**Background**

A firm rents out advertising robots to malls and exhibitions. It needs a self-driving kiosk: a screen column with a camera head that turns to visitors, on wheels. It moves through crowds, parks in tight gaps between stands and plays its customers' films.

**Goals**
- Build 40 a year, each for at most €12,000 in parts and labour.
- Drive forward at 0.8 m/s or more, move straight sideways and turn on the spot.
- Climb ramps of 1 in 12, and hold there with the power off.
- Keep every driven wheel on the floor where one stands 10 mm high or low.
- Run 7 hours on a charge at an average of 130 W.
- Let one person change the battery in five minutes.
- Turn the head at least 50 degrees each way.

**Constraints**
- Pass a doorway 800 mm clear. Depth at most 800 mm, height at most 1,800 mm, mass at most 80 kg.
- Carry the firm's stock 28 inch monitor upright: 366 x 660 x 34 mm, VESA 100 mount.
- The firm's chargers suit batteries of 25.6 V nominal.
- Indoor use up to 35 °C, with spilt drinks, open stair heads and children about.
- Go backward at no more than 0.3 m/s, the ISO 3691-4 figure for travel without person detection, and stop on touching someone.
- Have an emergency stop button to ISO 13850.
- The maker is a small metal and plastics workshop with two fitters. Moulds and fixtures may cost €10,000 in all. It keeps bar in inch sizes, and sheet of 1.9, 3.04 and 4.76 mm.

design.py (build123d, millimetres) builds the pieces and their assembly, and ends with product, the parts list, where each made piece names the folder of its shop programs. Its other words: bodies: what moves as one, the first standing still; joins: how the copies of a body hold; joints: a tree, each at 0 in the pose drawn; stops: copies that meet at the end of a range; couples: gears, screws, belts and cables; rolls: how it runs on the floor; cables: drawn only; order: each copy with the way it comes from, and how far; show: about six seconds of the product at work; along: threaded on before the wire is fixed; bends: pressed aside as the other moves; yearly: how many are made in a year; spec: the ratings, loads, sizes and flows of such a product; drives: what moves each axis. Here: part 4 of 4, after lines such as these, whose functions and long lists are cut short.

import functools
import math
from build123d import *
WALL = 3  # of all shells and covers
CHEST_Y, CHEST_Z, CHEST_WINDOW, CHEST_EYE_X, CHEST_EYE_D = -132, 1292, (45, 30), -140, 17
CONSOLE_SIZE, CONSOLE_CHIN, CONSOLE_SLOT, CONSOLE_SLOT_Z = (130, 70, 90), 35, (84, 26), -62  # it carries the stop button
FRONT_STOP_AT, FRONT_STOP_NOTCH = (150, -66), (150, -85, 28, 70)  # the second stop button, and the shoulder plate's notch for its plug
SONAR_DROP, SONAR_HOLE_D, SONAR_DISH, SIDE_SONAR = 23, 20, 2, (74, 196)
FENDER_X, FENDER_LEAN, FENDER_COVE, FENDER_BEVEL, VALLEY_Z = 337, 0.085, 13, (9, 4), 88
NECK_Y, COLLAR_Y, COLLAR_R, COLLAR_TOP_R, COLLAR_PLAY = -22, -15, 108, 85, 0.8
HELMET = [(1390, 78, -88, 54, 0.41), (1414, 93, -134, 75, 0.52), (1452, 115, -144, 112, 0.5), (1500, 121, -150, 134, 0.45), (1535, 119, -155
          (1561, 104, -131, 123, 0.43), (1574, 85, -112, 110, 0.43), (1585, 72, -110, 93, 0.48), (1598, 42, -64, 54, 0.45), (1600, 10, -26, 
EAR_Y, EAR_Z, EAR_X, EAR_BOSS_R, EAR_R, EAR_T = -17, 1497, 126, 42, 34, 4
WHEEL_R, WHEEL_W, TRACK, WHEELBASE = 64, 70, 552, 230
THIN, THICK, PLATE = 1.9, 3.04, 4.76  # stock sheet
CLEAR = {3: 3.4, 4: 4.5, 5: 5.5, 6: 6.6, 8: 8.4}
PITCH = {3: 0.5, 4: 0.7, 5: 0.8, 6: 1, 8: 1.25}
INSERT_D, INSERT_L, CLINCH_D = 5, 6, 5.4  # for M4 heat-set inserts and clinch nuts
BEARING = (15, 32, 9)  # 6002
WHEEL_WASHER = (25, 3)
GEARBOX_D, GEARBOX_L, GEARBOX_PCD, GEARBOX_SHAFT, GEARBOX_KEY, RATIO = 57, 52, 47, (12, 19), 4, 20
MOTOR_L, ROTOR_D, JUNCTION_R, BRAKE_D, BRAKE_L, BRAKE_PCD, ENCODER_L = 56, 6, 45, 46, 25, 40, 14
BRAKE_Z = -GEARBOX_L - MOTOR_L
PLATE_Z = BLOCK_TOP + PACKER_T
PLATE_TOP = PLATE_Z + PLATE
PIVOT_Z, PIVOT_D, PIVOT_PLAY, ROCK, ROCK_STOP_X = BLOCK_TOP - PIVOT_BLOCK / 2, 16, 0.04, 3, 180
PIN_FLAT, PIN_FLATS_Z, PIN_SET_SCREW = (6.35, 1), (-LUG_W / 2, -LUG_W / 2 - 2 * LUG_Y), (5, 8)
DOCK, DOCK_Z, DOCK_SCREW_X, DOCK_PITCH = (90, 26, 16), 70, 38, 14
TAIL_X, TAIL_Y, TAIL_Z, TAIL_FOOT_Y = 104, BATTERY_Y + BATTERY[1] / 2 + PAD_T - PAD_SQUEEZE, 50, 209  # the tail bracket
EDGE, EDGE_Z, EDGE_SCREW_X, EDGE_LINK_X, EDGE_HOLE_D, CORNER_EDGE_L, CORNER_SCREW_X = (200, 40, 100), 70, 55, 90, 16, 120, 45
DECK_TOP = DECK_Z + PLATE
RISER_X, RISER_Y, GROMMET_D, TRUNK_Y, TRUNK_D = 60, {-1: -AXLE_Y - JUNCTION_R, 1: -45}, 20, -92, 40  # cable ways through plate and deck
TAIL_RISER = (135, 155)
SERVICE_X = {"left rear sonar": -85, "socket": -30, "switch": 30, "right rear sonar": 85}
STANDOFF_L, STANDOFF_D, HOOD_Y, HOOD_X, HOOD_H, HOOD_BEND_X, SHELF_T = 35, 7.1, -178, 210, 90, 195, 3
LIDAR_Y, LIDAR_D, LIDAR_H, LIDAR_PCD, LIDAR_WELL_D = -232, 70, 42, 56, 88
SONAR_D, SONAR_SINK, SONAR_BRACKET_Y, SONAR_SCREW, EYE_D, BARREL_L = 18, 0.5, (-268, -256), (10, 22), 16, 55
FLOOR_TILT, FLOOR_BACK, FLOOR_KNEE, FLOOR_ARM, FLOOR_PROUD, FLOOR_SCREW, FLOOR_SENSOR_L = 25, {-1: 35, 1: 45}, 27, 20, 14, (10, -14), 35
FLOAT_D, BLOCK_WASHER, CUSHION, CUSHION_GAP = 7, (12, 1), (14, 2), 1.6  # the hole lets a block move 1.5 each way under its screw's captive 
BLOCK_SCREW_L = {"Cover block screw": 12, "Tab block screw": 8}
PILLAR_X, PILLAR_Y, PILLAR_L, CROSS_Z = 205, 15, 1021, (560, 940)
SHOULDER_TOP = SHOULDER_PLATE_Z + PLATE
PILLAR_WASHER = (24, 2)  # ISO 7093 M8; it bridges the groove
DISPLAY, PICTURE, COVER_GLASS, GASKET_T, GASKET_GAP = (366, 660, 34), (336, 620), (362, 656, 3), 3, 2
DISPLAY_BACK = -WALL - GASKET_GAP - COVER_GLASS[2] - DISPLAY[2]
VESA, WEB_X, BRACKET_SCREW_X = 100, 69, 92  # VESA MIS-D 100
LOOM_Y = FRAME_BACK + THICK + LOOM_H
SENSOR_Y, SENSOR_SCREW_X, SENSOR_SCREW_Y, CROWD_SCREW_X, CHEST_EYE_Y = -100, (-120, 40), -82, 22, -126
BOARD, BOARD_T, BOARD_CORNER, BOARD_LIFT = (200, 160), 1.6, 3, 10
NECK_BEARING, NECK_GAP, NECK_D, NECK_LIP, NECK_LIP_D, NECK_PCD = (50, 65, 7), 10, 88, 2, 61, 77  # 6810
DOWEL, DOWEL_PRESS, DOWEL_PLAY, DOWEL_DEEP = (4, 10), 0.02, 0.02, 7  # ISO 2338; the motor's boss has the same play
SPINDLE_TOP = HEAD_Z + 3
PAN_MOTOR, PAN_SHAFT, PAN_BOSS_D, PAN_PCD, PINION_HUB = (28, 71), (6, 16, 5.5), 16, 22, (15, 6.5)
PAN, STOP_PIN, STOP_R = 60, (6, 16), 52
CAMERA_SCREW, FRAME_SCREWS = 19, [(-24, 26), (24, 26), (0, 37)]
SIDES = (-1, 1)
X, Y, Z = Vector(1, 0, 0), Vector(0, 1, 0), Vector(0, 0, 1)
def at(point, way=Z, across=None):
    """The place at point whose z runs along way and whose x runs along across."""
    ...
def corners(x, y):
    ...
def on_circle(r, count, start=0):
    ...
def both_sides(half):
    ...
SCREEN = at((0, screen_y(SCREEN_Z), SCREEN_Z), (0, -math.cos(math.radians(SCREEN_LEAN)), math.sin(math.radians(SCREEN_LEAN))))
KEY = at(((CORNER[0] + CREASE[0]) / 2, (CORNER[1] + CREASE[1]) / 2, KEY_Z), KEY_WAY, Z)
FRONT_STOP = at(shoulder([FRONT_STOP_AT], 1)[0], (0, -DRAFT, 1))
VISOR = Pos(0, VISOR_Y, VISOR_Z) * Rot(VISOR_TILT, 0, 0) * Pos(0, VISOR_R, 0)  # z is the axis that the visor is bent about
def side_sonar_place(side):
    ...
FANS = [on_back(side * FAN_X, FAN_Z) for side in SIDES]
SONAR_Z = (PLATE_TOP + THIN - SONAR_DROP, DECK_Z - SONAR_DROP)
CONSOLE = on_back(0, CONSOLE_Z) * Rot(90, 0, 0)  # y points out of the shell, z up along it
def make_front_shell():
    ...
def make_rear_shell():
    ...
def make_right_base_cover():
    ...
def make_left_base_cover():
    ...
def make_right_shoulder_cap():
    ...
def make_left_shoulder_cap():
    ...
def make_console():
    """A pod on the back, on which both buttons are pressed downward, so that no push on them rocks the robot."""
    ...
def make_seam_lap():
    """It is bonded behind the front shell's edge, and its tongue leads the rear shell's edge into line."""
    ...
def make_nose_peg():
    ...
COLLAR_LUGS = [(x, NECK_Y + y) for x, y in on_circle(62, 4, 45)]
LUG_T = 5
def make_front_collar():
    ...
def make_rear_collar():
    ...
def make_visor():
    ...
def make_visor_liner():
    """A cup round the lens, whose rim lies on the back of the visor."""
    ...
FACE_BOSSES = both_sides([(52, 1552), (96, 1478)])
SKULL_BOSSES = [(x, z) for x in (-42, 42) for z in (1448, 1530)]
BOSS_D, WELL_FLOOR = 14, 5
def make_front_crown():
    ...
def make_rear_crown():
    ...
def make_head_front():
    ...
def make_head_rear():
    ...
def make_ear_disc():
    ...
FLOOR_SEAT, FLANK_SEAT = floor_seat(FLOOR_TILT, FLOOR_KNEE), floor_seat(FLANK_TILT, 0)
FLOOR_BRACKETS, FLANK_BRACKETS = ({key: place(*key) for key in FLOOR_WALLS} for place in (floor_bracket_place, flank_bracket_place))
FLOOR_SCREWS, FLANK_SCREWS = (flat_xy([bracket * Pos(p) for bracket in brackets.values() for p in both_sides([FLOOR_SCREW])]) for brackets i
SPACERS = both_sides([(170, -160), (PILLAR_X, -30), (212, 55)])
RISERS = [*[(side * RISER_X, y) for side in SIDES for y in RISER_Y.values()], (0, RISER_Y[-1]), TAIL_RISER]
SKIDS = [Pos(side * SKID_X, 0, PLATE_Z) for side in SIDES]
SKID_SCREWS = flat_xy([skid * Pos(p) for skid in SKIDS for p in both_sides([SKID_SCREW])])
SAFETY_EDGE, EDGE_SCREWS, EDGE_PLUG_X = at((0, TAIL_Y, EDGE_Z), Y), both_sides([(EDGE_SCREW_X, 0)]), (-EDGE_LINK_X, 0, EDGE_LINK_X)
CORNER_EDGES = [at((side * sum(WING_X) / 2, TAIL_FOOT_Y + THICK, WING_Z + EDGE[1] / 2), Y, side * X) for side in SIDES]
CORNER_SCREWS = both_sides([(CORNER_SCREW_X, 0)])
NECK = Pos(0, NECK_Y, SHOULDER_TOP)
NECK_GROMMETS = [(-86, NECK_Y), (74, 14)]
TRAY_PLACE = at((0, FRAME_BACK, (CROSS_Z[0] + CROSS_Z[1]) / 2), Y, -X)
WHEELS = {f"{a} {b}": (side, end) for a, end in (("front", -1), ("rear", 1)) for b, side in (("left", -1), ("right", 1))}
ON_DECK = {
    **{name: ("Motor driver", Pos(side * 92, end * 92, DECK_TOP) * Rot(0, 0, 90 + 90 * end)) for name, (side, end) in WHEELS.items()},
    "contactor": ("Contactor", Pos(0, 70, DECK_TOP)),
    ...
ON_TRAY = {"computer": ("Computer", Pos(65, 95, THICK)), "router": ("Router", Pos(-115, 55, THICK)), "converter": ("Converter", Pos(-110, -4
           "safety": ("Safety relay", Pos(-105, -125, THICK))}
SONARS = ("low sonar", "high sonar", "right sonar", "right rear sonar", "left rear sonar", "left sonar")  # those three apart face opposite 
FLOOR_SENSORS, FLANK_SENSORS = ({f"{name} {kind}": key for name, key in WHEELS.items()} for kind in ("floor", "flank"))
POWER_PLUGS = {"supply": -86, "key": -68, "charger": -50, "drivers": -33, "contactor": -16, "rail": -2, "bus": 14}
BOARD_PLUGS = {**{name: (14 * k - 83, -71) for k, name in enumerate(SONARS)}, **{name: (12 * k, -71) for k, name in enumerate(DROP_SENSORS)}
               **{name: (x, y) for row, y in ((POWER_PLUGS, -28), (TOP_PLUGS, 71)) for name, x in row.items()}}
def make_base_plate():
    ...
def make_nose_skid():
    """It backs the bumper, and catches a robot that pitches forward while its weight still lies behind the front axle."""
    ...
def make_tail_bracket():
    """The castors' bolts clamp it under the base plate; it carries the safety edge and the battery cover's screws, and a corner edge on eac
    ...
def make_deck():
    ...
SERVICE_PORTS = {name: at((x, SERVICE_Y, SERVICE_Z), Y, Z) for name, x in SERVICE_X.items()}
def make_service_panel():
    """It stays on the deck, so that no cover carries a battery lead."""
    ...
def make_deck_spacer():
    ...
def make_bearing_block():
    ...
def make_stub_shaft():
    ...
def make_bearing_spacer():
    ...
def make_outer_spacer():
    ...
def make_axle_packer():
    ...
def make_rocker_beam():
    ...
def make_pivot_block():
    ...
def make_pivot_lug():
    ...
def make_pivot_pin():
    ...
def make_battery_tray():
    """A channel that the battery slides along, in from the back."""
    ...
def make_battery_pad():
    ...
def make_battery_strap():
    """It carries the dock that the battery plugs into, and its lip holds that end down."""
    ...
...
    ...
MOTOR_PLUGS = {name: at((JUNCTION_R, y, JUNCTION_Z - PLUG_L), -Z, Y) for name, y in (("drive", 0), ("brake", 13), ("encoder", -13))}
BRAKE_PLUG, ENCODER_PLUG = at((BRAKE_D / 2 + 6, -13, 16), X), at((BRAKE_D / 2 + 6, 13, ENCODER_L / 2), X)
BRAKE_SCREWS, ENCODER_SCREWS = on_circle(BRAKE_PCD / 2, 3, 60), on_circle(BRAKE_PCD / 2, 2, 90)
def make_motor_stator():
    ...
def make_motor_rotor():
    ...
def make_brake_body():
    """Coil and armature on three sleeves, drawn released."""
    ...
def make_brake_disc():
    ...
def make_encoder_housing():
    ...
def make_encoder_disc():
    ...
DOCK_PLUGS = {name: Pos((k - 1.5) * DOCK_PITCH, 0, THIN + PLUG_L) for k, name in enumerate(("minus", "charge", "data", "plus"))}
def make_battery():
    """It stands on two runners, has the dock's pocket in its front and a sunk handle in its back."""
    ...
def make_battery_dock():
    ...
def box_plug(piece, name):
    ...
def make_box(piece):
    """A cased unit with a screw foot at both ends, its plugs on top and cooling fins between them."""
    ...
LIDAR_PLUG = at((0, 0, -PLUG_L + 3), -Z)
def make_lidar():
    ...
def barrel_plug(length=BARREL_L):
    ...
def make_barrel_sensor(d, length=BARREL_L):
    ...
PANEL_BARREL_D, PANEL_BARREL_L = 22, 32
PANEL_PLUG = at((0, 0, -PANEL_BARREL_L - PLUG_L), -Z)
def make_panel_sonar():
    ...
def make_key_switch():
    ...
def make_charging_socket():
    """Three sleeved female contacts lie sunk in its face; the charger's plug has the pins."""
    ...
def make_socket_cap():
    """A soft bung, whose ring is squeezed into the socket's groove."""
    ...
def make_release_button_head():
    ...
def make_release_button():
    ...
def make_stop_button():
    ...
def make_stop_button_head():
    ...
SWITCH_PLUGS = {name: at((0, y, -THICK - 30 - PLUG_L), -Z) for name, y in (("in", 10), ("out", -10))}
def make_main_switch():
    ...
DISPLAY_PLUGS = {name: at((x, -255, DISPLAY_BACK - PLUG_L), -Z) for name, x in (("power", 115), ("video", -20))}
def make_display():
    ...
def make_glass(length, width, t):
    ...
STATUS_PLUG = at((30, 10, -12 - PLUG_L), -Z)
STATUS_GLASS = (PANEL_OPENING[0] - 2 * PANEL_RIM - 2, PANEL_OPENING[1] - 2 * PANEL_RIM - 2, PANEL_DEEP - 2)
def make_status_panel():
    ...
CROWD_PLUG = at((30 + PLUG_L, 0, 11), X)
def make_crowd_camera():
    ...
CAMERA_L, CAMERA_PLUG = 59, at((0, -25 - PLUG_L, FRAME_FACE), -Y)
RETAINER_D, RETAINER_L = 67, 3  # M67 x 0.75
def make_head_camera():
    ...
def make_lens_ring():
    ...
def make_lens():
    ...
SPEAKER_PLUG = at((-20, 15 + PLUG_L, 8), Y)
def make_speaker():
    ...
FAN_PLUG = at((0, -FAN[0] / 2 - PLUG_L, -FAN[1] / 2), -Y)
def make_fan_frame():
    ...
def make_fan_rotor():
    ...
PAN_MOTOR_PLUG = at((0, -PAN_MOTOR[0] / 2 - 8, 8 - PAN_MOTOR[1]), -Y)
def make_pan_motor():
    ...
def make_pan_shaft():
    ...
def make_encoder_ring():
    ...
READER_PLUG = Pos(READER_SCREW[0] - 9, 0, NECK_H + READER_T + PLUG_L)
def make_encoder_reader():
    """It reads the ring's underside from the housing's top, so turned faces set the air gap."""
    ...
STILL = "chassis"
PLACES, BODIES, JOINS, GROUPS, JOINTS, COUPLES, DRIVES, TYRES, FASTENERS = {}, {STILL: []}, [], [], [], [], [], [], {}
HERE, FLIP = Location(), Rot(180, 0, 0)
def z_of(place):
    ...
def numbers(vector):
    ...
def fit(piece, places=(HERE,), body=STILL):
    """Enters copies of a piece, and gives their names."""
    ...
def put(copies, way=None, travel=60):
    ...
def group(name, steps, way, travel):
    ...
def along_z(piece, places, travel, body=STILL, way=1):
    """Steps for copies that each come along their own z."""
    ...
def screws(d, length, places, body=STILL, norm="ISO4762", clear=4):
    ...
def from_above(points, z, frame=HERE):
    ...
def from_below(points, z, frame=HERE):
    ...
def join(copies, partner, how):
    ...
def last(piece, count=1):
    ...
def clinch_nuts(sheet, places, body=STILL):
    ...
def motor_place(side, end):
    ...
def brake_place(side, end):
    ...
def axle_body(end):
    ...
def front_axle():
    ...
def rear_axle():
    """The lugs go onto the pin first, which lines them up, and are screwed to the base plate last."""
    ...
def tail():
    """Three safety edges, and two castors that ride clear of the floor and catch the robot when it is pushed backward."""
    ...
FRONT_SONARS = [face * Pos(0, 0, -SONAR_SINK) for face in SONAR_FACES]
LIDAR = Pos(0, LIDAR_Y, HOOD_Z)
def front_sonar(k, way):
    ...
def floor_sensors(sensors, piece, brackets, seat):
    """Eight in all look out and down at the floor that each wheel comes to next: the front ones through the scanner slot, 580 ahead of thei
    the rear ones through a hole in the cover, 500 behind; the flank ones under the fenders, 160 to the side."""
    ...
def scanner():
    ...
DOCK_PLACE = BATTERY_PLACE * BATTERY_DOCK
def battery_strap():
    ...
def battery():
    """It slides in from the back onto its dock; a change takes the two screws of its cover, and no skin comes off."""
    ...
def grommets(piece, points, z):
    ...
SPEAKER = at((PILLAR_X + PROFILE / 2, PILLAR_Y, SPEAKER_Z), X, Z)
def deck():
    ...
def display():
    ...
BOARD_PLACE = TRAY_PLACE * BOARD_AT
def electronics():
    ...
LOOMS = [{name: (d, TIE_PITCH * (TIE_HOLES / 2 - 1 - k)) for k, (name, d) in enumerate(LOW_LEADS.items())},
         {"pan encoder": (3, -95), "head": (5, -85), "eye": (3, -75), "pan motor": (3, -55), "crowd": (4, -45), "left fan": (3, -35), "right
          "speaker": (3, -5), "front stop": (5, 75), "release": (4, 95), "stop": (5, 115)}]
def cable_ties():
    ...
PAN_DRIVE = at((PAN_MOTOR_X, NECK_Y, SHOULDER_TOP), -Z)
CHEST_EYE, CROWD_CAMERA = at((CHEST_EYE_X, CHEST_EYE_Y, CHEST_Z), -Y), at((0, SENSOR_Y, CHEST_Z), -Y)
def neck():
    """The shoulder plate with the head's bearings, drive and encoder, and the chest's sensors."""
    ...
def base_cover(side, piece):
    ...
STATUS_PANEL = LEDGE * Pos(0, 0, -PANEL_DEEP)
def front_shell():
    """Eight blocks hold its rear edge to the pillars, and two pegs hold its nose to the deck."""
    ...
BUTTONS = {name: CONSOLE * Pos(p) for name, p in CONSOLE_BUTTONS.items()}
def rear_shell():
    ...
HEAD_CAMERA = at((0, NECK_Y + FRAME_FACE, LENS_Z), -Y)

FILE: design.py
def head():
    frame, face, lens = Pos(0, NECK_Y, SPINDLE_TOP), NECK_Y + FRAME_FACE, [HEAD_CAMERA * Pos(0, 0, CAMERA_L)]
    nutted = put(fit("Head frame", [frame], "head")) + clinch_nuts("Head frame-1", [at((x, face, z), -Y) for x, z in SKULL_BOSSES], "head")
    steps = group("head frame", nutted, Z, 30) + screws(4, 10, from_above(FRAME_SCREWS, THICK, frame), "head")
    steps += put(fit("Head camera", [HEAD_CAMERA], "head") + fit("Lens ring", lens, "head") + fit("Lens", lens, "head"), -Y, 60)
    steps += screws(3, 8, [at((x, face + THICK, z), Y) for x, z in CAMERA_SCREWS], "head")
    front = put(fit("Head front", body="head")) + put(join(fit("Visor", [VISOR], "head"), "Head front-1", "glue"), Plane(VISOR).y_dir, 70)
    front += put(join(fit("Visor liner", body="head"), "Visor-1", "glue"), Plane(VISOR).y_dir, 130)
    front += put(join(fit("Front crown", body="head"), "Head front-1", "glue"), Z, 20)
    front += along_z("Insert", [at((x, face, z), Y) for x, z in FACE_BOSSES], 10, "head")
    join(last("Insert", len(FACE_BOSSES)), "Head front-1", "press")
    steps += group("face", front, -Y, 160) + screws(4, 10, [at((x, face + THICK, z), Y) for x, z in FACE_BOSSES], "head")
    rear = put(fit("Head rear", body="head")) + put(join(fit("Rear crown", body="head"), "Head rear-1", "glue"), Z, 20)
    steps += group("back of the head", rear, Y, 160) + screws(4, 12, [at((x, face + THICK + WELL_FLOOR, z), Y) for x, z in SKULL_BOSSES], "head")
    steps += along_z("Ear disc", [at((side * (EAR_X - EAR_T + 1), EAR_Y, EAR_Z), side * X) for side in SIDES], 15, "head")
    join(last("Ear disc", 2), "Head front-1", "glue")
    return steps


ORDER = put(fit("Base plate", [Pos(0, 0, PLATE_Z)])) + grommets("Grommet", RISERS, PLATE_TOP)
ORDER += along_z("Deck spacer", from_above(SPACERS, PLATE_TOP), 30) + screws(6, 16, from_below(SPACERS, PLATE_Z))
ORDER += along_z("Nose skid", SKIDS, 20, way=-1) + screws(5, 10, from_below(SKID_SCREWS, PLATE_Z - PLATE))
ORDER += floor_sensors(FLANK_SENSORS, "Flank bracket", FLANK_BRACKETS, FLANK_SEAT) + screws(4, 8, from_below(FLANK_SCREWS, PLATE_Z - THIN))
ORDER += along_z("Battery tray", [Pos(0, 0, PLATE_TOP)], 200) + tail() + front_axle() + rear_axle() + front_sonar(0, Z) + scanner() + battery_strap()
ORDER += deck() + display() + electronics() + neck()
ORDER += along_z("Front collar", [HERE], 120) + along_z("Rear collar", [HERE], 120) + screws(4, 10, from_above(COLLAR_LUGS, SHOULDER_TOP + LUG_T)) + head()
ORDER += cable_ties()
ORDER += base_cover(-1, "Left base cover") + base_cover(1, "Right base cover") + front_shell() + rear_shell() + battery()


# ---------------------------------------------------------------- harness
def cable(d, start, way, end, bodies=(STILL, STILL), reach=None, finish="black rubber"):
    """A lead from plug to plug past the given corners. It leaves each plug straight, and its first two points ride on the first body."""
    r = 3.6 * d
    first, final = reach or (1.7 * r, 1.7 * r)
    line = [start.position, (start * Pos(0, 0, first)).position, *map(Vector, way), (end * Pos(0, 0, final)).position, end.position]
    line = [p for p, after in zip(line, line[1:]) if (p - after).length > 1] + line[-1:]
    points = [(line[0], line[1] - line[0])]
    for a, b, c in zip(line, line[1:], line[2:]):
        ahead, on = (b - a).normalized(), (c - b).normalized()
        cut = r * math.tan(math.radians(ahead.get_angle(on)) / 2)
        points += [(b - ahead * cut, ahead), (b + on * cut, on)] if cut > 0.5 else [(b, on)]
    points.append((line[-1], line[-1] - line[-2]))
    return {"d": d, "finish": finish, "through": [[bodies[k > 1], numbers(p), numbers(v.normalized())] for k, (p, v) in enumerate(points)]}


def socket(unit, name):
    piece, place = {**ON_DECK, **ON_TRAY}[unit]
    return (TRAY_PLACE if unit in ON_TRAY else HERE) * place * box_plug(piece, name)


def header(name):
    return BOARD_PLACE * Pos(*BOARD_PLUGS[name], BOARD_T)


def over_deck(d, start, end, high, **words):
    return cable(d, start, [], end, reach=[DECK_TOP + high - plug.position.Z for plug in (start, end)], **words)


def to_tray(d, start, way, end, loom_y, first=None, **words):
    """A lead that ends on the tray, and runs to its plug in the loom behind it."""
    return cable(d, start, way, end, reach=(first or 6 * d, loom_y - end.position.Y), **words)


def laced(name, start, way, end=None, first=None, behind=0, **words):
    """Such a lead, tied to a loom bar so that no pull reaches its plug; past the bar it may run behind the others."""
    (d, x), z, rise = (LOOMS[0][name], CROSS_Z[0], 1) if name in LOOMS[0] else (LOOMS[1][name], CROSS_Z[1], -1)
    y, behind = LOOM_Y + d / 2, 6 if name in POWER_PLUGS else behind
    over_bar = [(x, y, z - 30 * rise), (x, y, z + 14 * rise)] + [(x, y + behind, z + 70 * rise)] * (behind > 0)
    return to_tray(d, start, [*way, *over_bar], end or (header(name) if name in BOARD_PLUGS else socket("safety", name)), y + behind, first, **words)


def from_dock(name, d, end, trunk, high, **words):
    """A lead from the battery's dock, up through the trunk and over the deck."""
    start, x, y = DOCK_PLACE * DOCK_PLUGS[name], trunk[0], TRUNK_Y + trunk[1]
    lands = end * Pos(0, 0, 28)
    drop = [(lands.position.X, lands.position.Y, DECK_TOP + high)] * (z_of(end).Z < 0.5)
    reach = 28 if drop else DECK_TOP + high - end.position.Z
    return cable(d, start, [(x, y, start.position.Z + 3 * trunk[1]), (x, y, DECK_TOP + high), *drop], end, reach=(30, reach), **words)


def from_panel(d, start, end, high, **words):
    """A lead from the service panel to a unit on the deck."""
    turn = (start * Pos(0, 0, 24)).position
    return cable(d, start, [(turn.X, turn.Y, DECK_TOP + high)], end, reach=(24, DECK_TOP + high - end.position.Z), **words)


def power_cables():
    switch, red = {name: SERVICE_PORTS["switch"] * place for name, place in SWITCH_PLUGS.items()}, {"finish": "red rubber"}
    return [
        from_dock("plus", 6, switch["in"], (7, -7), 122, **red),
        from_dock("minus", 6, socket("logic fuses", "minus"), (-7, -7), 84),
        from_dock("charge", 6, socket("charge relay", "battery"), (-7, 7), 76),
        from_panel(6, switch["out"], socket("contactor", "in"), 92, **red),
        from_panel(6, SERVICE_PORTS["socket"] * PANEL_PLUG, socket("charge relay", "socket"), 108),
        over_deck(6, socket("contactor", "out"), socket("drive fuses", "plus"), 82, **red),
        over_deck(5, socket("contactor", "tap"), socket("logic fuses", "plus"), 94, **red),
        over_deck(6, socket("logic fuses", "link"), socket("drive fuses", "minus"), 90),
        laced("rail", socket("drive fuses", 4), [], first=105, **red),
        laced("converter", socket("logic fuses", 0), [(-60, 122, 455), (100, 122, 470)], socket("converter", "in"), 105, behind=10),
        laced("supply", socket("logic fuses", 1), [], first=115),
        laced("safety supply", socket("logic fuses", 2), [(60, 90, 480)], first=125),
        to_tray(5, socket("converter", 2), [], socket("computer", "power"), 122, 47),
        to_tray(4, socket("converter", 0), [], socket("router", "power"), 100, 25),
        laced("display", SCREEN * DISPLAY_PLUGS["power"], [], socket("converter", 1), 206, behind=18)]


def safety_cables():
    """The leads to the rear shell hang in loops, so that it can be stood 200 off and unplugged."""
    def button(name, y, loop_x):
        x, z = BUTTONS[name].position.X, (CONSOLE * Pos(0, 0, CONSOLE_SLOT_Z)).position.Z
        way = [(x, y, z), (x, y, 1285), (loop_x, y, 1285), (loop_x, y, 1010)]
        return laced(name, BUTTONS[name] * PANEL_PLUG, way, first=20, behind=24, **yellow)

    yellow, chain = {"finish": "yellow rubber"}, ["rear right", "front right", "front left", "rear left"]
    x, y = TAIL_RISER
    return [
        button("stop", 112, 165), button("release", 122, 150),
        laced("front stop", FRONT_STOP * PANEL_PLUG, [(FRONT_STOP_AT[0], 60, 1245), (75, 85, 1010)], first=55, **yellow),
        laced("edge", SAFETY_EDGE * EDGE_PLUGS[1], [(x, 180, EDGE_Z), (x, y + 3, 100), (x, y + 3, 470)], first=TAIL_Y - PLUG_L - 180, **yellow),
        *[cable(3, edge * CORNER_PLUG, [], SAFETY_EDGE * link, reach=(12, 25), **yellow) for edge, link in zip(CORNER_EDGES, EDGE_PLUGS[::2])],
        laced("charger", socket("charge relay", "inhibit"), [], first=90),
        laced("contactor", socket("contactor", "coil"), [], first=80),
        laced("drivers", socket(chain[0], "safety in"), [], first=100, **yellow),
        *[over_deck(5, socket(a, "safety out"), socket(b, "safety in"), 100 + 6 * k, **yellow) for k, (a, b) in enumerate(zip(chain, chain[1:]))],
        to_tray(6, header("safety"), [], socket("safety", "board"), 103, 103 - header("safety").position.Y, **yellow)]


def drive_cables():
    leads = []
    for k, (name, (side, end)) in enumerate(WHEELS.items()):
        motor, brake, driver, axle = motor_place(side, end), brake_place(side, end), socket(name, "motor"), axle_body(end)
        riser, rise = (side * RISER_X, RISER_Y[end]), 30 if end < 0 else 86
        leads += [
            cable(7, motor * MOTOR_PLUGS["drive"], [(*riser, WHEEL_R)] * (end > 0) + [(*riser, driver.position.Z + rise)], driver, (axle, STILL), (40, rise), "orange rubber"),
            cable(3, motor * MOTOR_PLUGS["brake"], [], brake * BRAKE_PLUG, (axle, axle), (44, 16)),
            cable(3, motor * MOTOR_PLUGS["encoder"], [], brake * Pos(0, 0, BRAKE_L) * ENCODER_PLUG, (axle, axle), (60, 16)),
            over_deck(5, socket("drive fuses", k), socket(name, "power"), 64 + 6 * k, finish="red rubber")]
    chain = ["rear left", "front left", "front right", "rear right"]
    leads += [over_deck(4, socket(a, "bus out"), socket(b, "bus in"), 56, finish="purple rubber") for a, b in zip(chain, chain[1:])]
    leads += [from_dock("data", 4, socket(chain[-1], "bus out"), (7, 7), 114, finish="purple rubber")]
    return leads + [laced("bus", socket(chain[0], "bus in"), [], first=90, finish="purple rubber")]


def signal_cables():
    def nose_riser(x, z):
        return [(x, nose_y, z), (x, nose_y, 362), (7 * x, -125, 362), (7 * x, -40, 425)]

    def side_sonar(side, name):
        x, y, z = side * (TAIL_RISER[0] - 3), TAIL_RISER[1] - 2, SIDE_SONAR[1]  # a loop lets the cover stand off while it is plugged in
        return laced(name, side_sonar_place(side) * PANEL_PLUG, [(side * 170, -60, z), (x, -60, z), (x, y, z), (x, y, 430 + 10 * side)], first=45)

    def rear_sonar(name):
        x = SERVICE_X[name]
        return laced(name, SERVICE_PORTS[name] * PANEL_PLUG, [(x, 130, 440)], first=17)

    def floor_sensor(name):
        side, end = FLOOR_SENSORS[name]
        start = FLOOR_BRACKETS[side, end] * FLOOR_SEAT * Pos(0, 0, FLOOR_PROUD) * barrel_plug(FLOOR_SENSOR_L)
        if end < 0:
            x, y = side * RISER_X, RISER_Y[-1] - 5.2
            return laced(name, start, [(x, y, 266), (x, y, 368), (side * 45, -118, 372), (side * 45, -40, 430)], first=8)
        x, y = side * (TAIL_RISER[0] + 3), TAIL_RISER[1] - 2
        return laced(name, start, [(side * 150, 60, 266), (x, y, 266), (x, y, 400 + 10 * side)], first=16)

    def flank_sensor(name):
        side, end = FLANK_SENSORS[name]
        start, x, y = FLANK_BRACKETS[side, end] * FLANK_SEAT * Pos(0, 0, FLOOR_PROUD) * barrel_plug(FLOOR_SENSOR_L), side * RISER_X, RISER_Y[1] - end * 5.2
        return laced(name, start, [(x, y, 95), (x, y, 400), (side * 36, -5, 440 - 6 * end)], first=12)

    def fan(k, name):
        x, y = FANS[k].position.X, 104 + 12 * k  # with a loop, as the buttons' leads have
        return laced(name, FANS[k] * Pos(0, 0, -WALL) * FAN_PLUG, [(x, y, 1135), (-x, y, 1150), (-x / 2, y, 1010)], first=15)

    grey, nose_y = {"finish": "grey rubber"}, RISER_Y[-1]
    return [
        laced("low sonar", FRONT_SONARS[0] * barrel_plug(), nose_riser(3, SONAR_Z[0])),
        laced("high sonar", FRONT_SONARS[1] * barrel_plug(), nose_riser(-3, SONAR_Z[1])),
        laced("lidar", LIDAR * LIDAR_PLUG, [(0, nose_y + 4, 131), (0, nose_y + 4, 358), (0, -120, 358), (0, -40, 415)], socket("computer", "lidar"), 16.5, behind=20),
        side_sonar(-1, "left sonar"), side_sonar(1, "right sonar"), fan(0, "left fan"), fan(1, "right fan"),
        *[rear_sonar(name) for name in SONARS if name in SERVICE_X], *map(floor_sensor, FLOOR_SENSORS), *map(flank_sensor, FLANK_SENSORS),
        laced("key", KEY * PANEL_PLUG, [(130, 40, 440)]),
        laced("pan motor", PAN_DRIVE * PAN_MOTOR_PLUG, [(*NECK_GROMMETS[1], 1350), (*NECK_GROMMETS[1], 1255), (60, 70, 1235)], first=14),
        laced("pan encoder", NECK * READER_PLUG, [(*NECK_GROMMETS[0], 1375), (*NECK_GROMMETS[0], 1255), (-90, 70, 1235)], first=12),
        laced("eye", CHEST_EYE * barrel_plug(), [(CHEST_EYE_X, 60, 1235), (-75, 85, 1020)]),
        to_tray(4, header("computer"), [], socket("computer", "board"), 130, 130 - header("computer").position.Y, **grey),
        to_tray(5, socket("router", "lan"), [], socket("computer", "lan"), 135, 66, **grey),
        laced("video", SCREEN * DISPLAY_PLUGS["video"], [], socket("computer", "video"), 206, behind=14),
        laced("panel", STATUS_PANEL * STATUS_PLUG, [(34, -115, 355), (34, -45, 418)], socket("computer", "panel"), 18, behind=28, **grey),
        laced("speaker", SPEAKER * SPEAKER_PLUG, [(170, -22, 830), (170, -22, 985), (170, 110, 985), (-5, 110, 985)], socket("computer", "speaker"), 12),
        laced("crowd", CROWD_CAMERA * CROWD_PLUG, [(75, -100, 1245), (75, 70, 1245)], socket("computer", "crowd"), 35, **grey),
        laced("head", HEAD_CAMERA * CAMERA_PLUG, [(0, NECK_Y, 1245), (-20, 70, 1245)], socket("computer", "head"), 20, bodies=("head", STILL), **grey)]


# ---------------------------------------------------------------- bill of materials
SKIN, BLACK, BRIGHT, STEEL = "#dfe0e2 paint", "black paint", "aluminium", "steel"
MADE = {
    ("ABS", SKIN): ["Front shell", "Rear shell", "Left base cover", "Right base cover", "Scanner shelf"],
    ("PA12", SKIN): ["Left shoulder cap", "Right shoulder cap", "Front collar", "Rear collar", "Head front", "Head rear", "Front crown", "Rear crown", "Ear disc", "Console"],
    ("PA12", "#7c8087 paint"): ["Panel frame"],
    ("ABS", "white plastic"): ["Shell block", "Seam lap", "Nose peg"],
    ("PA12", "#060608 paint"): ["Visor liner"],
    ("acrylic", "clear"): ["Visor"],
    ("foam", "black foam"): ["Screen gasket", "Battery pad", "Waist seal"],
    ("mild steel S235", BLACK): ["Base plate", "Nose skid", "Tail bracket", "Rocker beam"],
    ("mild steel S235", "zinc steel"): ["Gusset", "Battery strap"],
    ("steel C45", "blackened steel"): ["Stub shaft", "Pivot pin", "Bearing spacer"],
    ("aluminium 5052-H32", BLACK): ["Scanner hood", "Sonar bracket", "Sensor bracket", "Floor bracket", "Flank bracket", "Service panel"],
    ("aluminium 5052-H32", SKIN): ["Battery cover"],
    ("aluminium 5052-H32", BRIGHT): ["Deck", "Shoulder plate", "Electronics tray", "Head frame", "Battery tray", "Loom bar", "Nose keeper", "Console plate",
                                     "Shell tab", "Left display bracket", "Right display bracket"],
    ("aluminium 6063-T6", BRIGHT): ["Pillar", "Cross member"],
    ("aluminium 6061-T6", BLACK): ["Bearing block"],
    ("aluminium 6061-T6", BRIGHT): ["Axle packer", "Pivot block", "Pivot lug", "Deck spacer", "Outer spacer", "Neck housing", "Neck spacer", "Neck sleeve", "Neck spindle", "Neck gear"],
    ("brass C360", "brass"): ["Neck pinion"],
    ("FR4", "green plastic"): ["Control board"],
}


def thread(d, start, end, male=False, pitch=None):
    return {"male": male, "d": d, "pitch": pitch or PITCH[d], "from": numbers(start), "to": numbers(end)}


def threads(d, points, start, end):
    return [thread(d, (*p, start), (*p, end)) for p in points]


def bought(name, material, finish, grams, *tapped_or_cut, **words):
    return {"bought": name, "material": material, "finish": finish, "grams": grams, **({"threads": list(tapped_or_cut)} if tapped_or_cut else {}), **words}

GEAR_MOTOR = "brushless planetary gear motor 57 mm, 24 V, 80 W, 3000 rpm, gearbox 20:1, Hall sensors"
# The four brakes hold 4 x 0.14 x 20 / 0.064 = 175 N at least, and 124 N on the diagonal, where a ramp of 5 degrees asks 59. Down that ramp they stop it
# from 1 m/s in 0.45 m, with 0.08 s of delay and a grip of 0.5. They can't throw it over: 255 N would lift the rear wheels, which slide first,
# and the front pair alone pulls 146 N at 30 % over and with the gearboxes' loss.
BRAKE, ENCODER = "spring-applied brake with plug, 0.14 N m, 24 V, 5 W, bore 6", "optical shaft encoder, 1000 lines, 5 V, bore 6"
NECK_BALLS, NECK_ENCODER = "sealed ball bearing 6810-2RS, 50 x 65 x 7", "magnetic encoder ring and axial reader 72, bore 50, absolute 18 bit, 5 V"
PAN_GEAR_MOTOR, AXIAL_FAN = "DC planetary gear motor with plug, diameter 28, 24 V, 7 W, 60 rpm, 0.6 N m", "fan 80 mm with plug, 24 V (30 at most), 2.4 W, 64 m3/h"
MONITOR, TOUCH_PANEL = "open-frame LCD monitor 28 inch, 12 V, 35 W, HDMI, VESA 100", "touch status display 6 inch, USB, 5 V, 2 W"
CAMERA, STOP = "USB camera 4K with wide lens, 5 V, 3 W", "latching emergency stop button with plug, 22 mm hole, 2 NC, 24 V 3 A"
RELEASE, CHARGE = "push button, momentary, with plug, 22 mm hole, 1 NO, 24 V 3 A", "charging socket with cap, 3 sleeved female poles, 29.2 V 10 A, 22 mm panel hole"
CASTOR = "fixed castor, polyurethane 75 x 25, plate 77 x 67, 75 kg"
PANEL_THREAD = thread(PANEL_BARREL_D, (0, 0, 0), (0, 0, -PANEL_BARREL_L), True, 1.5)
BOUGHT = {
    **{f"{hand} hand {part}": bought(f"mecanum wheel 128 x 70, {hand.lower()} hand, 8 rollers, keyed hub 15, 40 kg", *rest)
       for hand in ("Left", "Right") for part, *rest in (("wheel", STEEL, "#6b7079 paint", 560), ("roller", "polyurethane on a nylon core", "#26282c plastic", 38))},
    "Gearbox": bought(GEAR_MOTOR, STEEL, BLACK, 640, *threads(5, on_circle(GEARBOX_PCD / 2, 4), 0, -13)),
    "Gearbox shaft": bought(GEAR_MOTOR, STEEL, STEEL, 190),
    "Motor stator": bought(GEAR_MOTOR, "steel and copper", BLACK, 520, *threads(3, BRAKE_SCREWS, BRAKE_Z, BRAKE_Z + 8)),
    "Motor rotor": bought(GEAR_MOTOR, "steel with magnets", STEEL, 200),
    "Brake body": bought(BRAKE, "mild steel S235", "zinc steel", 177, *threads(3, ENCODER_SCREWS, BRAKE_L, BRAKE_L - 8)),
    "Brake disc": bought(BRAKE, "steel hub, aluminium disc with linings", BLACK, 13),
    "Encoder housing": bought(ENCODER, "aluminium", BLACK, 36),
    "Encoder disc": bought(ENCODER, "aluminium", BRIGHT, 4),
    "Wheel bearing outer ring": {"bought": "BEARING 6002"},
    "Wheel bearing inner ring": {"bought": "BEARING 6002"},
    "Bore circlip": bought("circlip for a bore of 32, DIN 472", "spring steel", "blackened steel", 2.2, flexible=True),
    "Shaft circlip": bought("circlip for a shaft of 16, DIN 471", "spring steel", "blackened steel", 0.8, flexible=True),
    "Wheel key": bought("parallel key DIN6885 A 5 x 5 x 25, steel C45", "steel C45", STEEL, 4.7),
    "Wheel washer": bought("shaft end washer M6, 25 x 3, zinc steel", STEEL, "zinc steel", 11),
    "Pivot bush": bought("flanged composite bush 16 x 18 x 17, flange 24", "steel lined with bronze and PTFE", "bronze", 8.5),
    "Rocker buffer": bought("rubber bump stop 25 x 10, stud M6 x 9", "rubber NR", "black rubber", 11, thread(6, (0, 0, 0), (0, 0, -9), True)),
    "Grommet": bought("rubber grommet for a 20 mm hole, 14 bore, 5 mm panel", "rubber EPDM", "black rubber", 2.7),
    "Trunk grommet": bought("rubber grommet for a 40 mm hole, 34 bore, 5 mm panel", "rubber EPDM", "black rubber", 5.6),
    "Slot nut": bought("hammer nut with holding spring for profile 30, slot 8, M5, steel", STEEL, "zinc steel", 3.8, thread(5, (0, 0, 1.6), (0, 0, -4.2))),
    "Clinch nut": {"bought": "CLINCH M4"},
    "Insert": {"bought": f"INSERT M4x{INSERT_L}"},
    "Hood standoff": {"bought": f"STANDOFF M4x{STANDOFF_L}"},
    "Board standoff": bought(f"brass hexagon spacer M3, {BOARD_LIFT} long, with a stud of 6", "brass", "brass", 2.2,
                             thread(3, (0, 0, 0), (0, 0, -6), True), thread(3, (0, 0, BOARD_LIFT), (0, 0, BOARD_LIFT - 7))),
    "Castor fork": bought(CASTOR, STEEL, "zinc steel", 203),
    "Castor wheel": bought(CASTOR, "polyurethane on a nylon core", "#26282c plastic", 112),
    "Castor nut": {"bought": "ISO7040 M8"},
    "Pivot set screw": {"bought": "ISO4026 M5x8"},
    "Neck dowel": {"bought": "ISO2338 4x10"},
    **{piece: bought(f"socket cap screw M4 x {length} with captive large washer 12 x 1, ISO 10644, zinc steel", STEEL, "zinc steel", round(1.8 + 0.1 * length, 1),
                     thread(4, (0, 0, 0), (0, 0, BLOCK_WASHER[1] - length), True)) for piece, length in BLOCK_SCREW_L.items()},
    "Block cushion": bought("self-adhesive rubber washer 14 x 5 x 2", "rubber EPDM", "black rubber", 0.3),
    "Shell screw": {"bought": "ISO7380 M4x8", "finish": "blackened steel"},
    "Tapping screw": {"bought": "TAPPING 2.9x9.5"},
    "Set screw": {"bought": "ISO4026 M3x5"},
    "Fan nut": {"bought": "ISO10511 M4"},
    "Gusset nut": {"bought": "ISO7040 M5"},
    "Pillar washer": bought("large washer ISO7093 M8, 24 x 2, zinc steel", STEEL, "zinc steel", 6.2),
    "Stop pin": bought("hardened dowel pin 6 m6 x 16, steel, ISO 8734", "hardened steel, 60 HRC", "ground steel", 3.55),
    **{f"Cable tie on {d}": bought("nylon cable tie, 2.5 wide, drawn tight and cut off", "PA66", "black plastic", 0.2) for d in (3, 4, 5, 6)},
    **{piece: bought(f"thin panel nut M{d}x{pitch}, hexagon {flats}, {high} thick, brass", "brass", "nickel", grams, thread(d, (0, 0, 0), (0, 0, high), False, pitch))
       for piece, (d, pitch, flats, high, grams) in PANEL_NUTS.items()},
    "Battery": bought("LiFePO4 battery pack 25.6 V 40 Ah with BMS protection, thermistor, 40 A fuse and CAN, plug-in", "LiFePO4 cells in an ABS case", "#24456e plastic", 9600),
    "Battery dock": bought("floating blind-mate battery connector, 50 A, with charge and signal contacts", "PA6 and copper", "black plastic", 70,
                           *threads(4, both_sides([(DOCK_SCREW_X, 0)]), 0, -9)),
    "Main switch": bought("rotary battery isolator switch 48 V 50 A, 22 mm panel hole", "PA6", "red plastic", 70, thread(PANEL_BARREL_D, (0, 0, -THICK), (0, 0, 8), True, 1.5)),
    "Charging socket": bought(CHARGE, "PA6", "black plastic", 28, PANEL_THREAD),
    "Socket cap": bought(CHARGE, "TPE", "black rubber", 3),
    "Charge relay": bought("charge relay 48 V 20 A with 15 A fuse and two guided NC auxiliary contacts, coil 24 V 1 W", "PA6 and copper", "black plastic", 110),
    "Safety relay": bought("safety relay 24 V 3 W, inputs for two-channel stop and 8k2 edge, feedback loop, 4 guided contacts 5 A", "PA6 and copper", "yellow plastic", 190),
    **{piece: bought(f"foam safety bumper {long} x {EDGE[1]} x {EDGE[2]} on its rail, trips in 5 mm, crushes 70 mm, for an 8k2 chain, 24 V", "aluminium rail and polyurethane cushion",
                     "black rubber", grams, *threads(4, holes, 0, 10))
       for piece, long, grams, holes in (("Safety edge", EDGE[0], 220, EDGE_SCREWS), ("Corner edge", CORNER_EDGE_L, 130, CORNER_SCREWS))},
    "Release button": bought(RELEASE, "PA6", "black plastic", 26, PANEL_THREAD),
    "Release button head": bought(RELEASE, "PA6", "blue plastic", 2),
    "Key switch": bought("key switch 22 mm, three positions, 2 NO at run and 1 NO at push, 24 V 2 A, with 42 mm rosette", "zinc", "#c9cbce paint", 75, PANEL_THREAD),
    "Stop button": bought(STOP, "PA6", "yellow plastic", 42, PANEL_THREAD),
    "Stop button head": bought(STOP, "PA6", "red plastic", 14),
    "Contactor": bought("DC contactor 48 V 50 A with mirror contact, coil 24 V 3 W", "PA6 and copper", "black plastic", 190),
    "Fuse block": bought("blade fuse block, 6 ways with minus bar, 32 V 60 A, fuses 1 to 10 A", "PA6 and brass", "black plastic", 120),
    "Motor driver": bought("brushless servo driver 24 V, 5 A rated, 10 A peak, separate logic supply, CANopen, encoder input, two-channel STO, brake feed looped through", "aluminium", BLACK, 140),
    "Converter": bought("DC-DC converter 24 V to 12 V, 10 A", "aluminium", BRIGHT, 330),
    "Computer": bought("fanless industrial computer 12 V 25 W", "aluminium", "dark grey paint", 1100),
    "Router": bought("Wi-Fi and 4G router 12 V 4 W", "aluminium", "dark grey paint", 160),
    "Display": bought(MONITOR, "steel, glass and plastics", BLACK, 4000, *threads(4, corners(VESA / 2, VESA / 2), DISPLAY_BACK, DISPLAY_BACK + 10)),
    "Display glass": bought(MONITOR, "glass", "#b4cde2 paint", 520),
    "Cover glass": bought("toughened glass pane 362 x 656 x 3, edges ground", "glass", "clear", 1780),
    "Status panel": bought(TOUCH_PANEL, "FR4 and steel", "green paint", 130),
    "Status glass": bought(TOUCH_PANEL, "glass and plastics", "#c3d2e6 paint", 110),
    "Lidar": bought("2D lidar scanner, 12 m, USB, 5 V, 2.5 W", "PC", "black plastic", 170, *threads(3, on_circle(LIDAR_PCD / 2, 4, 45), 0, 6)),
    "Front sonar": bought("ultrasonic sensor M18, 24 V, 30 to 1300 mm, trigger input, output 0 to 10 V", "PBT", "black plastic", 30, thread(SONAR_D, (0, 0, -1), (0, 0, -BARREL_L), True, 1)),
    **dict.fromkeys(("Side sonar", "Rear sonar"), bought("ultrasonic sensor M22 with bezel, 24 V, 30 to 1300 mm, trigger input, output 0 to 10 V", "PBT", "#2a2c30 plastic", 26, PANEL_THREAD)),
    "Floor sensor": bought("time-of-flight distance switch M18, 24 V, 50 to 1000 mm, PNP", "PBT", "black plastic", 20, thread(SONAR_D, (0, 0, -1), (0, 0, -FLOOR_SENSOR_L), True, 1)),
    "Presence sensor": bought("infrared presence sensor M16, 24 V", "PBT", "black plastic", 22, thread(EYE_D, (0, 0, -1), (0, 0, -BARREL_L), True, 1)),
    "Crowd camera": bought("USB wide-angle camera, 5 V, 1.5 W", "ABS", "black plastic", 60, *threads(3, [(side * CROWD_SCREW_X, 0) for side in SIDES], 0, 6)),
    "Head camera": bought(CAMERA, "aluminium", BLACK, 210, *threads(3, corners(CAMERA_SCREW, CAMERA_SCREW), 0, 7), thread(RETAINER_D, Z * CAMERA_L, Z * (CAMERA_L - RETAINER_L), False, 0.75)),
    "Lens ring": bought(CAMERA, "aluminium", "#3c3f46 paint", 22, thread(RETAINER_D, (0, 0, 0), (0, 0, 0.5 - RETAINER_L), True, 0.75)),
    "Lens": bought(CAMERA, "glass", "#1a2238 plastic", 75),
    "Speaker": bought("USB speaker module, 5 V, 3 W", "ABS", "black plastic", 55),
    "Fan frame": bought(AXIAL_FAN, "PBT-GF30", "black plastic", 44),
    "Fan rotor": bought(AXIAL_FAN, "PBT-GF30", "dark grey plastic", 30),
    "Pan motor": bought(PAN_GEAR_MOTOR, "steel and zinc", STEEL, 171, *threads(3, on_circle(PAN_PCD / 2, 4, 45), 0, -5)),
    "Pan motor shaft": bought(PAN_GEAR_MOTOR, "steel C45", STEEL, 6),
    "Neck bearing outer ring": bought(NECK_BALLS, "bearing steel", "ground steel", 30),
    "Neck bearing inner ring": bought(NECK_BALLS, "bearing steel", "ground steel", 21),
    "Encoder ring": bought(NECK_ENCODER, "stainless steel", STEEL, 140),
    "Encoder reader": bought(NECK_ENCODER, "aluminium", BLACK, 18),
}


def copies(piece, shape):
    return [place * shape for place in PLACES[piece]]


if __name__ == "__main__":
    assembly = Compound(children=[
        *copies("Front shell", make_front_shell()),  # Front shell
        *copies("Rear shell", make_rear_shell()),  # Rear shell
        *copies("Left base cover", make_left_base_cover()),  # Left base cover
        *copies("Right base cover", make_right_base_cover()),  # Right base cover
        *copies("Scanner shelf", make_scanner_shelf()),  # Scanner shelf
        *copies("Left shoulder cap", make_left_shoulder_cap()),  # Left shoulder cap
        *copies("Right shoulder cap", make_right_shoulder_cap()),  # Right shoulder cap
        *copies("Front collar", make_front_collar()),  # Front collar
        *copies("Rear collar", make_rear_collar()),  # Rear collar
        *copies("Head front", make_head_front()),  # Head front
        *copies("Head rear", make_head_rear()),  # Head rear
        *copies("Front crown", make_front_crown()),  # Front crown
        *copies("Rear crown", make_rear_crown()),  # Rear crown
        *copies("Ear disc", make_ear_disc()),  # Ear disc
        *copies("Console", make_console()),  # Console
        *copies("Panel frame", make_panel_frame()),  # Panel frame
        *copies("Shell block", make_shell_block()),  # Shell block
        *copies("Seam lap", make_seam_lap()),  # Seam lap
        *copies("Nose peg", make_nose_peg()),  # Nose peg
        *copies("Visor liner", make_visor_liner()),  # Visor liner
        *copies("Visor", make_visor()),  # Visor
        *copies("Screen gasket", make_screen_gasket()),  # Screen gasket
        *copies("Battery pad", make_battery_pad()),  # Battery pad
        *copies("Waist seal", make_waist_seal()),  # Waist seal
        *copies("Base plate", make_base_plate()),  # Base plate
        *copies("Nose skid", make_nose_skid()),  # Nose skid
        *copies("Tail bracket", make_tail_bracket()),  # Tail bracket
        *copies("Rocker beam", make_rocker_beam()),  # Rocker beam
        *copies("Gusset", make_gusset()),  # Gusset
        *copies("Shell tab", make_shell_tab()),  # Shell tab
        *copies("Battery tray", make_battery_tray()),  # Battery tray
        *copies("Battery strap", make_battery_strap()),  # Battery strap
        *copies("Loom bar", make_loom_bar()),  # Loom bar
        *copies("Left display bracket", make_left_display_bracket()),  # Left display bracket
        *copies("Right display bracket", make_right_display_bracket()),  # Right display bracket
        *copies("Stub shaft", make_stub_shaft()),  # Stub shaft
        *copies("Pivot pin", make_pivot_pin()),  # Pivot pin
        *copies("Bearing spacer", make_bearing_spacer()),  # Bearing spacer
        *copies("Scanner hood", make_scanner_hood()),  # Scanner hood
        *copies("Sonar bracket", make_sonar_bracket()),  # Sonar bracket
        *copies("Sensor bracket", make_sensor_bracket()),  # Sensor bracket
        *copies("Floor bracket", make_floor_bracket()),  # Floor bracket
        *copies("Flank bracket", make_flank_bracket()),  # Flank bracket
        *copies("Service panel", make_service_panel()),  # Service panel
        *copies("Battery cover", make_battery_cover()),  # Battery cover
        *copies("Nose keeper", make_nose_keeper()),  # Nose keeper
        *copies("Console plate", make_console_plate()),  # Console plate
        *copies("Deck", make_deck()),  # Deck
        *copies("Shoulder plate", make_shoulder_plate()),  # Shoulder plate
        *copies("Electronics tray", make_electronics_tray()),  # Electronics tray
        *copies("Head frame", make_head_frame()),  # Head frame
        *copies("Pillar", make_pillar()),  # Pillar
        *copies("Cross member", make_cross_member()),  # Cross member
        *copies("Bearing block", make_bearing_block()),  # Bearing block
        *copies("Axle packer", make_axle_packer()),  # Axle packer
        *copies("Pivot block", make_pivot_block()),  # Pivot block
        *copies("Pivot lug", make_pivot_lug()),  # Pivot lug
        *copies("Deck spacer", make_deck_spacer()),  # Deck spacer
        *copies("Outer spacer", make_outer_spacer()),  # Outer spacer
        *copies("Neck housing", make_neck_housing()),  # Neck housing
        *copies("Neck spacer", make_neck_spacer()),  # Neck spacer
        *copies("Neck sleeve", make_neck_sleeve()),  # Neck sleeve
        *copies("Neck spindle", make_neck_spindle()),  # Neck spindle
        *copies("Neck gear", make_neck_gear()),  # Neck gear
        *copies("Neck pinion", make_neck_pinion()),  # Neck pinion
        *copies("Control board", make_control_board()),  # Control board
        *copies("Left hand wheel", make_wheel_frame(-1)),  # Left hand wheel
        *copies("Left hand roller", make_roller()),  # Left hand roller
        *copies("Right hand wheel", make_wheel_frame(1)),  # Right hand wheel
        *copies("Right hand roller", make_roller()),  # Right hand roller
        *copies("Gearbox", make_gearbox()),  # Gearbox
        *copies("Gearbox shaft", make_gearbox_shaft()),  # Gearbox shaft
        *copies("Motor stator", make_motor_stator()),  # Motor stator
        *copies("Motor rotor", make_motor_rotor()),  # Motor rotor
        *copies("Brake body", make_brake_body()),  # Brake body
        *copies("Brake disc", make_brake_disc()),  # Brake disc
        *copies("Encoder housing", make_encoder_housing()),  # Encoder housing
        *copies("Encoder disc", make_encoder_disc()),  # Encoder disc
        *copies("Wheel bearing outer ring", make_sleeve(BEARING[1], 20.5, 0, BEARING[2])),  # Wheel bearing outer ring
        *copies("Wheel bearing inner ring", make_sleeve(20.4, BEARING[0], 0, BEARING[2])),  # Wheel bearing inner ring
        *copies("Bore circlip", make_bore_circlip()),  # Bore circlip
        *copies("Shaft circlip", make_shaft_circlip()),  # Shaft circlip
        *copies("Wheel key", make_wheel_key()),  # Wheel key
        *copies("Wheel washer", make_sleeve(WHEEL_WASHER[0], CLEAR[6], 0, WHEEL_WASHER[1])),  # Wheel washer
        *copies("Pivot bush", make_bush()),  # Pivot bush
        *copies("Rocker buffer", make_buffer()),  # Rocker buffer
        *copies("Grommet", make_grommet(GROMMET_D)),  # Grommet
        *copies("Trunk grommet", make_grommet(TRUNK_D)),  # Trunk grommet
        *copies("Slot nut", make_slot_nut()),  # Slot nut
        *copies("Clinch nut", make_clinch_nut()),  # Clinch nut
        *copies("Insert", make_sleeve(INSERT_D, 4, -INSERT_L, 0)),  # Insert
        *copies("Hood standoff", make_sleeve(STANDOFF_D, 4, 0, STANDOFF_L)),  # Hood standoff
        *copies("Board standoff", make_hex_standoff(BOARD_LIFT)),  # Board standoff
        *copies("Shell screw", make_screw(4, 8, "ISO7380")),  # Shell screw
        *copies("Tapping screw", make_tapping_screw()),  # Tapping screw
        *copies("Set screw", make_set_screw(3, 5)),  # Set screw
        *copies("Pivot set screw", make_set_screw(*PIN_SET_SCREW)),  # Pivot set screw
        *copies("Fan nut", make_lock_nut(4)),  # Fan nut
        *copies("Gusset nut", make_lock_nut(5)),  # Gusset nut
        *copies("Castor nut", make_lock_nut(8)),  # Castor nut
        *copies("Castor fork", make_castor_fork()),  # Castor fork
        *copies("Castor wheel", make_castor_wheel()),  # Castor wheel
        *copies("Pillar washer", make_sleeve(PILLAR_WASHER[0], CLEAR[8], 0, PILLAR_WASHER[1])),  # Pillar washer
        *copies("Cover block screw", make_block_screw(BLOCK_SCREW_L["Cover block screw"])),  # Cover block screw
        *copies("Tab block screw", make_block_screw(BLOCK_SCREW_L["Tab block screw"])),  # Tab block screw
        *copies("Block cushion", make_sleeve(CUSHION[0], 5, 0, CUSHION[1])),  # Block cushion
        *copies("Stop pin", make_dowel(*STOP_PIN)),  # Stop pin
        *copies("Neck dowel", make_dowel(*DOWEL)),  # Neck dowel
        *copies("Cable tie on 3", make_cable_tie(3)),  # Cable tie on 3
        *copies("Cable tie on 4", make_cable_tie(4)),  # Cable tie on 4
        *copies("Cable tie on 5", make_cable_tie(5)),  # Cable tie on 5
        *copies("Cable tie on 6", make_cable_tie(6)),  # Cable tie on 6
        *copies("Sonar nut", make_panel_nut("Sonar nut")),  # Sonar nut
        *copies("Sensor nut", make_panel_nut("Sensor nut")),  # Sensor nut
        *copies("Panel nut", make_panel_nut("Panel nut")),  # Panel nut
        *copies("Battery", make_battery()),  # Battery
        *copies("Battery dock", make_battery_dock()),  # Battery dock
        *copies("Main switch", make_main_switch()),  # Main switch
        *copies("Charging socket", make_charging_socket()),  # Charging socket
        *copies("Socket cap", make_socket_cap()),  # Socket cap
        *copies("Key switch", make_key_switch()),  # Key switch
        *copies("Stop button", make_stop_button()),  # Stop button
        *copies("Stop button head", make_stop_button_head()),  # Stop button head
        *copies("Release button", make_release_button()),  # Release button
        *copies("Release button head", make_release_button_head()),  # Release button head
        *copies("Safety edge", make_safety_edge()),  # Safety edge
        *copies("Corner edge", make_corner_edge()),  # Corner edge
        *copies("Safety relay", make_box("Safety relay")),  # Safety relay
        *copies("Charge relay", make_box("Charge relay")),  # Charge relay
        *copies("Contactor", make_box("Contactor")),  # Contactor
        *copies("Fuse block", make_box("Fuse block")),  # Fuse block
        *copies("Motor driver", make_box("Motor driver")),  # Motor driver
        *copies("Converter", make_box("Converter")),  # Converter
        *copies("Computer", make_box("Computer")),  # Computer
        *copies("Router", make_box("Router")),  # Router
        *copies("Display", make_display()),  # Display
        *copies("Display glass", make_glass(*PICTURE, 1)),  # Display glass
        *copies("Cover glass", make_glass(*COVER_GLASS)),  # Cover glass
        *copies("Status panel", make_status_panel()),  # Status panel
        *copies("Status glass", make_glass(*STATUS_GLASS)),  # Status glass
        *copies("Lidar", make_lidar()),  # Lidar
        *copies("Front sonar", make_barrel_sensor(SONAR_D)),  # Front sonar
        *copies("Side sonar", make_panel_sonar()),  # Side sonar
        *copies("Rear sonar", make_panel_sonar()),  # Rear sonar
        *copies("Floor sensor", make_barrel_sensor(SONAR_D, FLOOR_SENSOR_L)),  # Floor sensor
        *copies("Presence sensor", make_barrel_sensor(EYE_D)),  # Presence sensor
        *copies("Crowd camera", make_crowd_camera()),  # Crowd camera
        *copies("Head camera", make_head_camera()),  # Head camera
        *copies("Lens ring", make_lens_ring()),  # Lens ring
        *copies("Lens", make_lens()),  # Lens
        *copies("Speaker", make_speaker()),  # Speaker
        *copies("Fan frame", make_fan_frame()),  # Fan frame
        *copies("Fan rotor", make_fan_rotor()),  # Fan rotor
        *copies("Pan motor", make_pan_motor()),  # Pan motor
        *copies("Pan motor shaft", make_pan_shaft()),  # Pan motor shaft
        *copies("Neck bearing outer ring", make_sleeve(NECK_BEARING[1], 56.3, 0, NECK_BEARING[2])),  # Neck bearing outer ring
        *copies("Neck bearing inner ring", make_sleeve(56.2, NECK_BEARING[0], 0, NECK_BEARING[2])),  # Neck bearing inner ring
        *copies("Encoder ring", make_encoder_ring()),  # Encoder ring
        *copies("Encoder reader", make_encoder_reader()),  # Encoder reader
        *copies("Button screw M4x12", make_screw(4, 12, "ISO7380")),  # Button screw M4x12
        *copies("Button screw M4x35", make_screw(4, 35, "ISO7380")),  # Button screw M4x35
        *copies("Button screw M5x16", make_screw(5, 16, "ISO7380")),  # Button screw M5x16
        *copies("Button screw M6x20", make_screw(6, 20, "ISO7380")),  # Button screw M6x20
        *copies("Button screw M6x35", make_screw(6, 35, "ISO7380")),  # Button screw M6x35
        *copies("Button screw M8x25", make_screw(8, 25, "ISO7380")),  # Button screw M8x25
        *copies("Button screw M8x45", make_screw(8, 45, "ISO7380")),  # Button screw M8x45
        *copies("Screw M3x16", make_screw(3, 16)),  # Screw M3x16
        *copies("Screw M3x20", make_screw(3, 20)),  # Screw M3x20
        *copies("Screw M3x30", make_screw(3, 30)),  # Screw M3x30
        *copies("Screw M3x6", make_screw(3, 6)),  # Screw M3x6
        *copies("Screw M3x8", make_screw(3, 8)),  # Screw M3x8
        *copies("Screw M4x10", make_screw(4, 10)),  # Screw M4x10
        *copies("Screw M4x12", make_screw(4, 12)),  # Screw M4x12
        *copies("Screw M4x8", make_screw(4, 8)),  # Screw M4x8
        *copies("Screw M5x10", make_screw(5, 10)),  # Screw M5x10
        *copies("Screw M5x12", make_screw(5, 12)),  # Screw M5x12
        *copies("Screw M5x65", make_screw(5, 65)),  # Screw M5x65
        *copies("Screw M5x8", make_screw(5, 8)),  # Screw M5x8
        *copies("Screw M6x16", make_screw(6, 16)),  # Screw M6x16
        *copies("Screw M8x20", make_screw(8, 20)),  # Screw M8x20
    ])

product = {
    "name": "Advertising kiosk robot",
    "yearly": 40,
    "pieces": {**{piece: {"folder": piece.lower().replace(" ", "_"), "material": material, "finish": finish} for (material, finish), names in MADE.items() for piece in names},
               **BOUGHT, **FASTENERS},
    "bodies": BODIES,
    # The screws of wheels, drives, rocker, pinion and neck gear go in with medium thread locker, which is not listed as a join
    "joins": JOINS,
    "joints": JOINTS,
    "couples": COUPLES,
    # The drivers keep speeding up and slowing down under 1 m/s2, going sideways under 0.5 m/s, and going backward at the 0.3 m/s of ISO 3691-4,
    #   from which it stops in 57 of the rear bumpers' 70 of travel. Standing, they hold only the slope and 15 N more, so that a push rolls it.
    "drives": DRIVES,
    # The head's pin meets the end of its slot 1.5 degrees past the controller's range
    "stops": [{"joint": "rocker", "at": side * ROCK, "between": ["Rocker beam-1", "Base plate-1"]} for side in SIDES]
    + [{"joint": "head", "at": side * PAN, "between": ["Stop pin-1", "Shoulder plate-1"]} for side in SIDES],
    "bends": [[buffer, "Base plate-1"] for buffer in last("Rocker buffer", 2)],
    "rolls": {"along": [0, -1, 0], "wheels": TYRES},  # on its mecanum wheels it also goes sideways and turns on the spot
    # Rails
    #   24 V main: battery (25.6 V, 40 A fuse) -> dock -> main switch -> contactor's inlet; minus returns by the bars of both fuse blocks; 6 mm2.
    #   Charging: socket (29.2 V, 10 A) -> charge relay with its 15 A fuse -> dock -> the battery's charge port. The charger's pilot on the third pole
    #     pulls the relay in, so the socket is dead until then; the relay's two NC contacts open both stop channels, so a plugged-in robot can't drive.
    #   24 V drives: contactor -> drive fuses -> four drivers, 10 A each; 17 A rated in all, 34 A peak. Nothing bridges the contactor.
    #   Precharge: the safety relay's contact SAFE -> PTC fuse, 47 ohm and diode on the board -> red rail lead -> drive fuse 5 (1 A). The board closes
    #     the contactor when the rail has 90 % of the supply, and drops the safety relay if that takes over 0.6 s. After a stop the rail has no source.
    #   24 V logic: contactor's inlet -> logic fuses of 7.5, 5 and 1 A -> converter (4 A), control board (2.4 A with brakes, contactor coil and
    #     the drivers' logic) and safety relay (0.13 A).
    #   12 V: converter (10 A) -> computer (3.5 A with its USB loads), display (3 A), router (0.4 A).
    #   5 V: the computer's USB ports -> lidar, both cameras, status panel, speaker (0.6 A each at most); the control board's own regulator -> its logic and the neck encoder.
    # Stop circuit
    #   Each of the safety relay's two stop channels runs through one NC contact of the console's stop button, then by the board through one contact each of
    #     front stop button, key switch, charge relay and the board's guided relay K1. The three rear bumpers, in one 8k2 chain, have its third input. Any of them stops a running robot.
    #   The controller drops K1 when a floor sensor loses the floor, a driver trips, the lidar's near field is entered, the computer falls silent, or a jolt or
    #     60 N of drive force that slope and speeding up don't explain tell of a collision. K1 drops too when the controller's watchdog resets it.
    #   The start loop runs only through the contactor's mirror contact and the board, which closes it when the operator confirms: with a welded contactor it does not start again.
    #   The safety relay's four contacts carry the drivers' two STO lines; SAFE, for precharge, contactor coil (0.13 A) and the pan motor's bridge; and FREE, for the brakes alone.
    #   The brakes (0.2 A each): FREE -> the board's relay K2 -> diode -> looped through the drivers. With K2 the controller sets them by itself.
    #   The release button feeds them through a fuse and a diode of its own, so it reaches nothing else. It is live only with the key at push, where the stop
    #     channels are open, and works with the computer dead; the robot parks at 10 % charge to keep this in hand. With no battery it is dragged, at the ledge.
    # Loads and inputs
    #   Each wheel motor (4.2 A rated, 8.4 A peak), its brake and its encoder: the wheel's driver, by the orange hybrid cable to the
    #     motor's junction box and two jumpers from there. The drivers and the battery share the purple CAN chain from the control board.
    #   Pan motor (0.3 A rated, limited to 0.6 A): the control board's bridge. Fans (0.1 A each): its 24 V.
    #   Neck encoder, six sonars, eight floor sensors and presence sensor: its inputs. It triggers the sonars in three turns of 30 ms, two at a time that face opposite ways.
    #   Display, router, control board, lidar, cameras, status panel and speaker: one data cable each to the computer; the head camera's twists in the hollow spindle.
    "cables": power_cables() + safety_cables() + drive_cables() + signal_cables(),
    "order": GROUPS + ORDER,
    "show": [
        {"light": True, "seconds": 0.4},
        {"move": {"roll": 500}, "seconds": 1.6},
        {"move": {"head": 40}, "seconds": 1.1},
        {"move": {"head": -40}, "seconds": 2.1},
        {"move": {"head": 0, "roll": 0}, "seconds": 1.6},
    ],
    "spec": {
        "grams": 69000,
        "size": [2 * FENDER_X, None, HELMET[-1][0]],
        "volts": 25.6, "watts": 130, "run_hours": 7,
        "mates": [["Display-1", "VESA 100"]],
    },
}
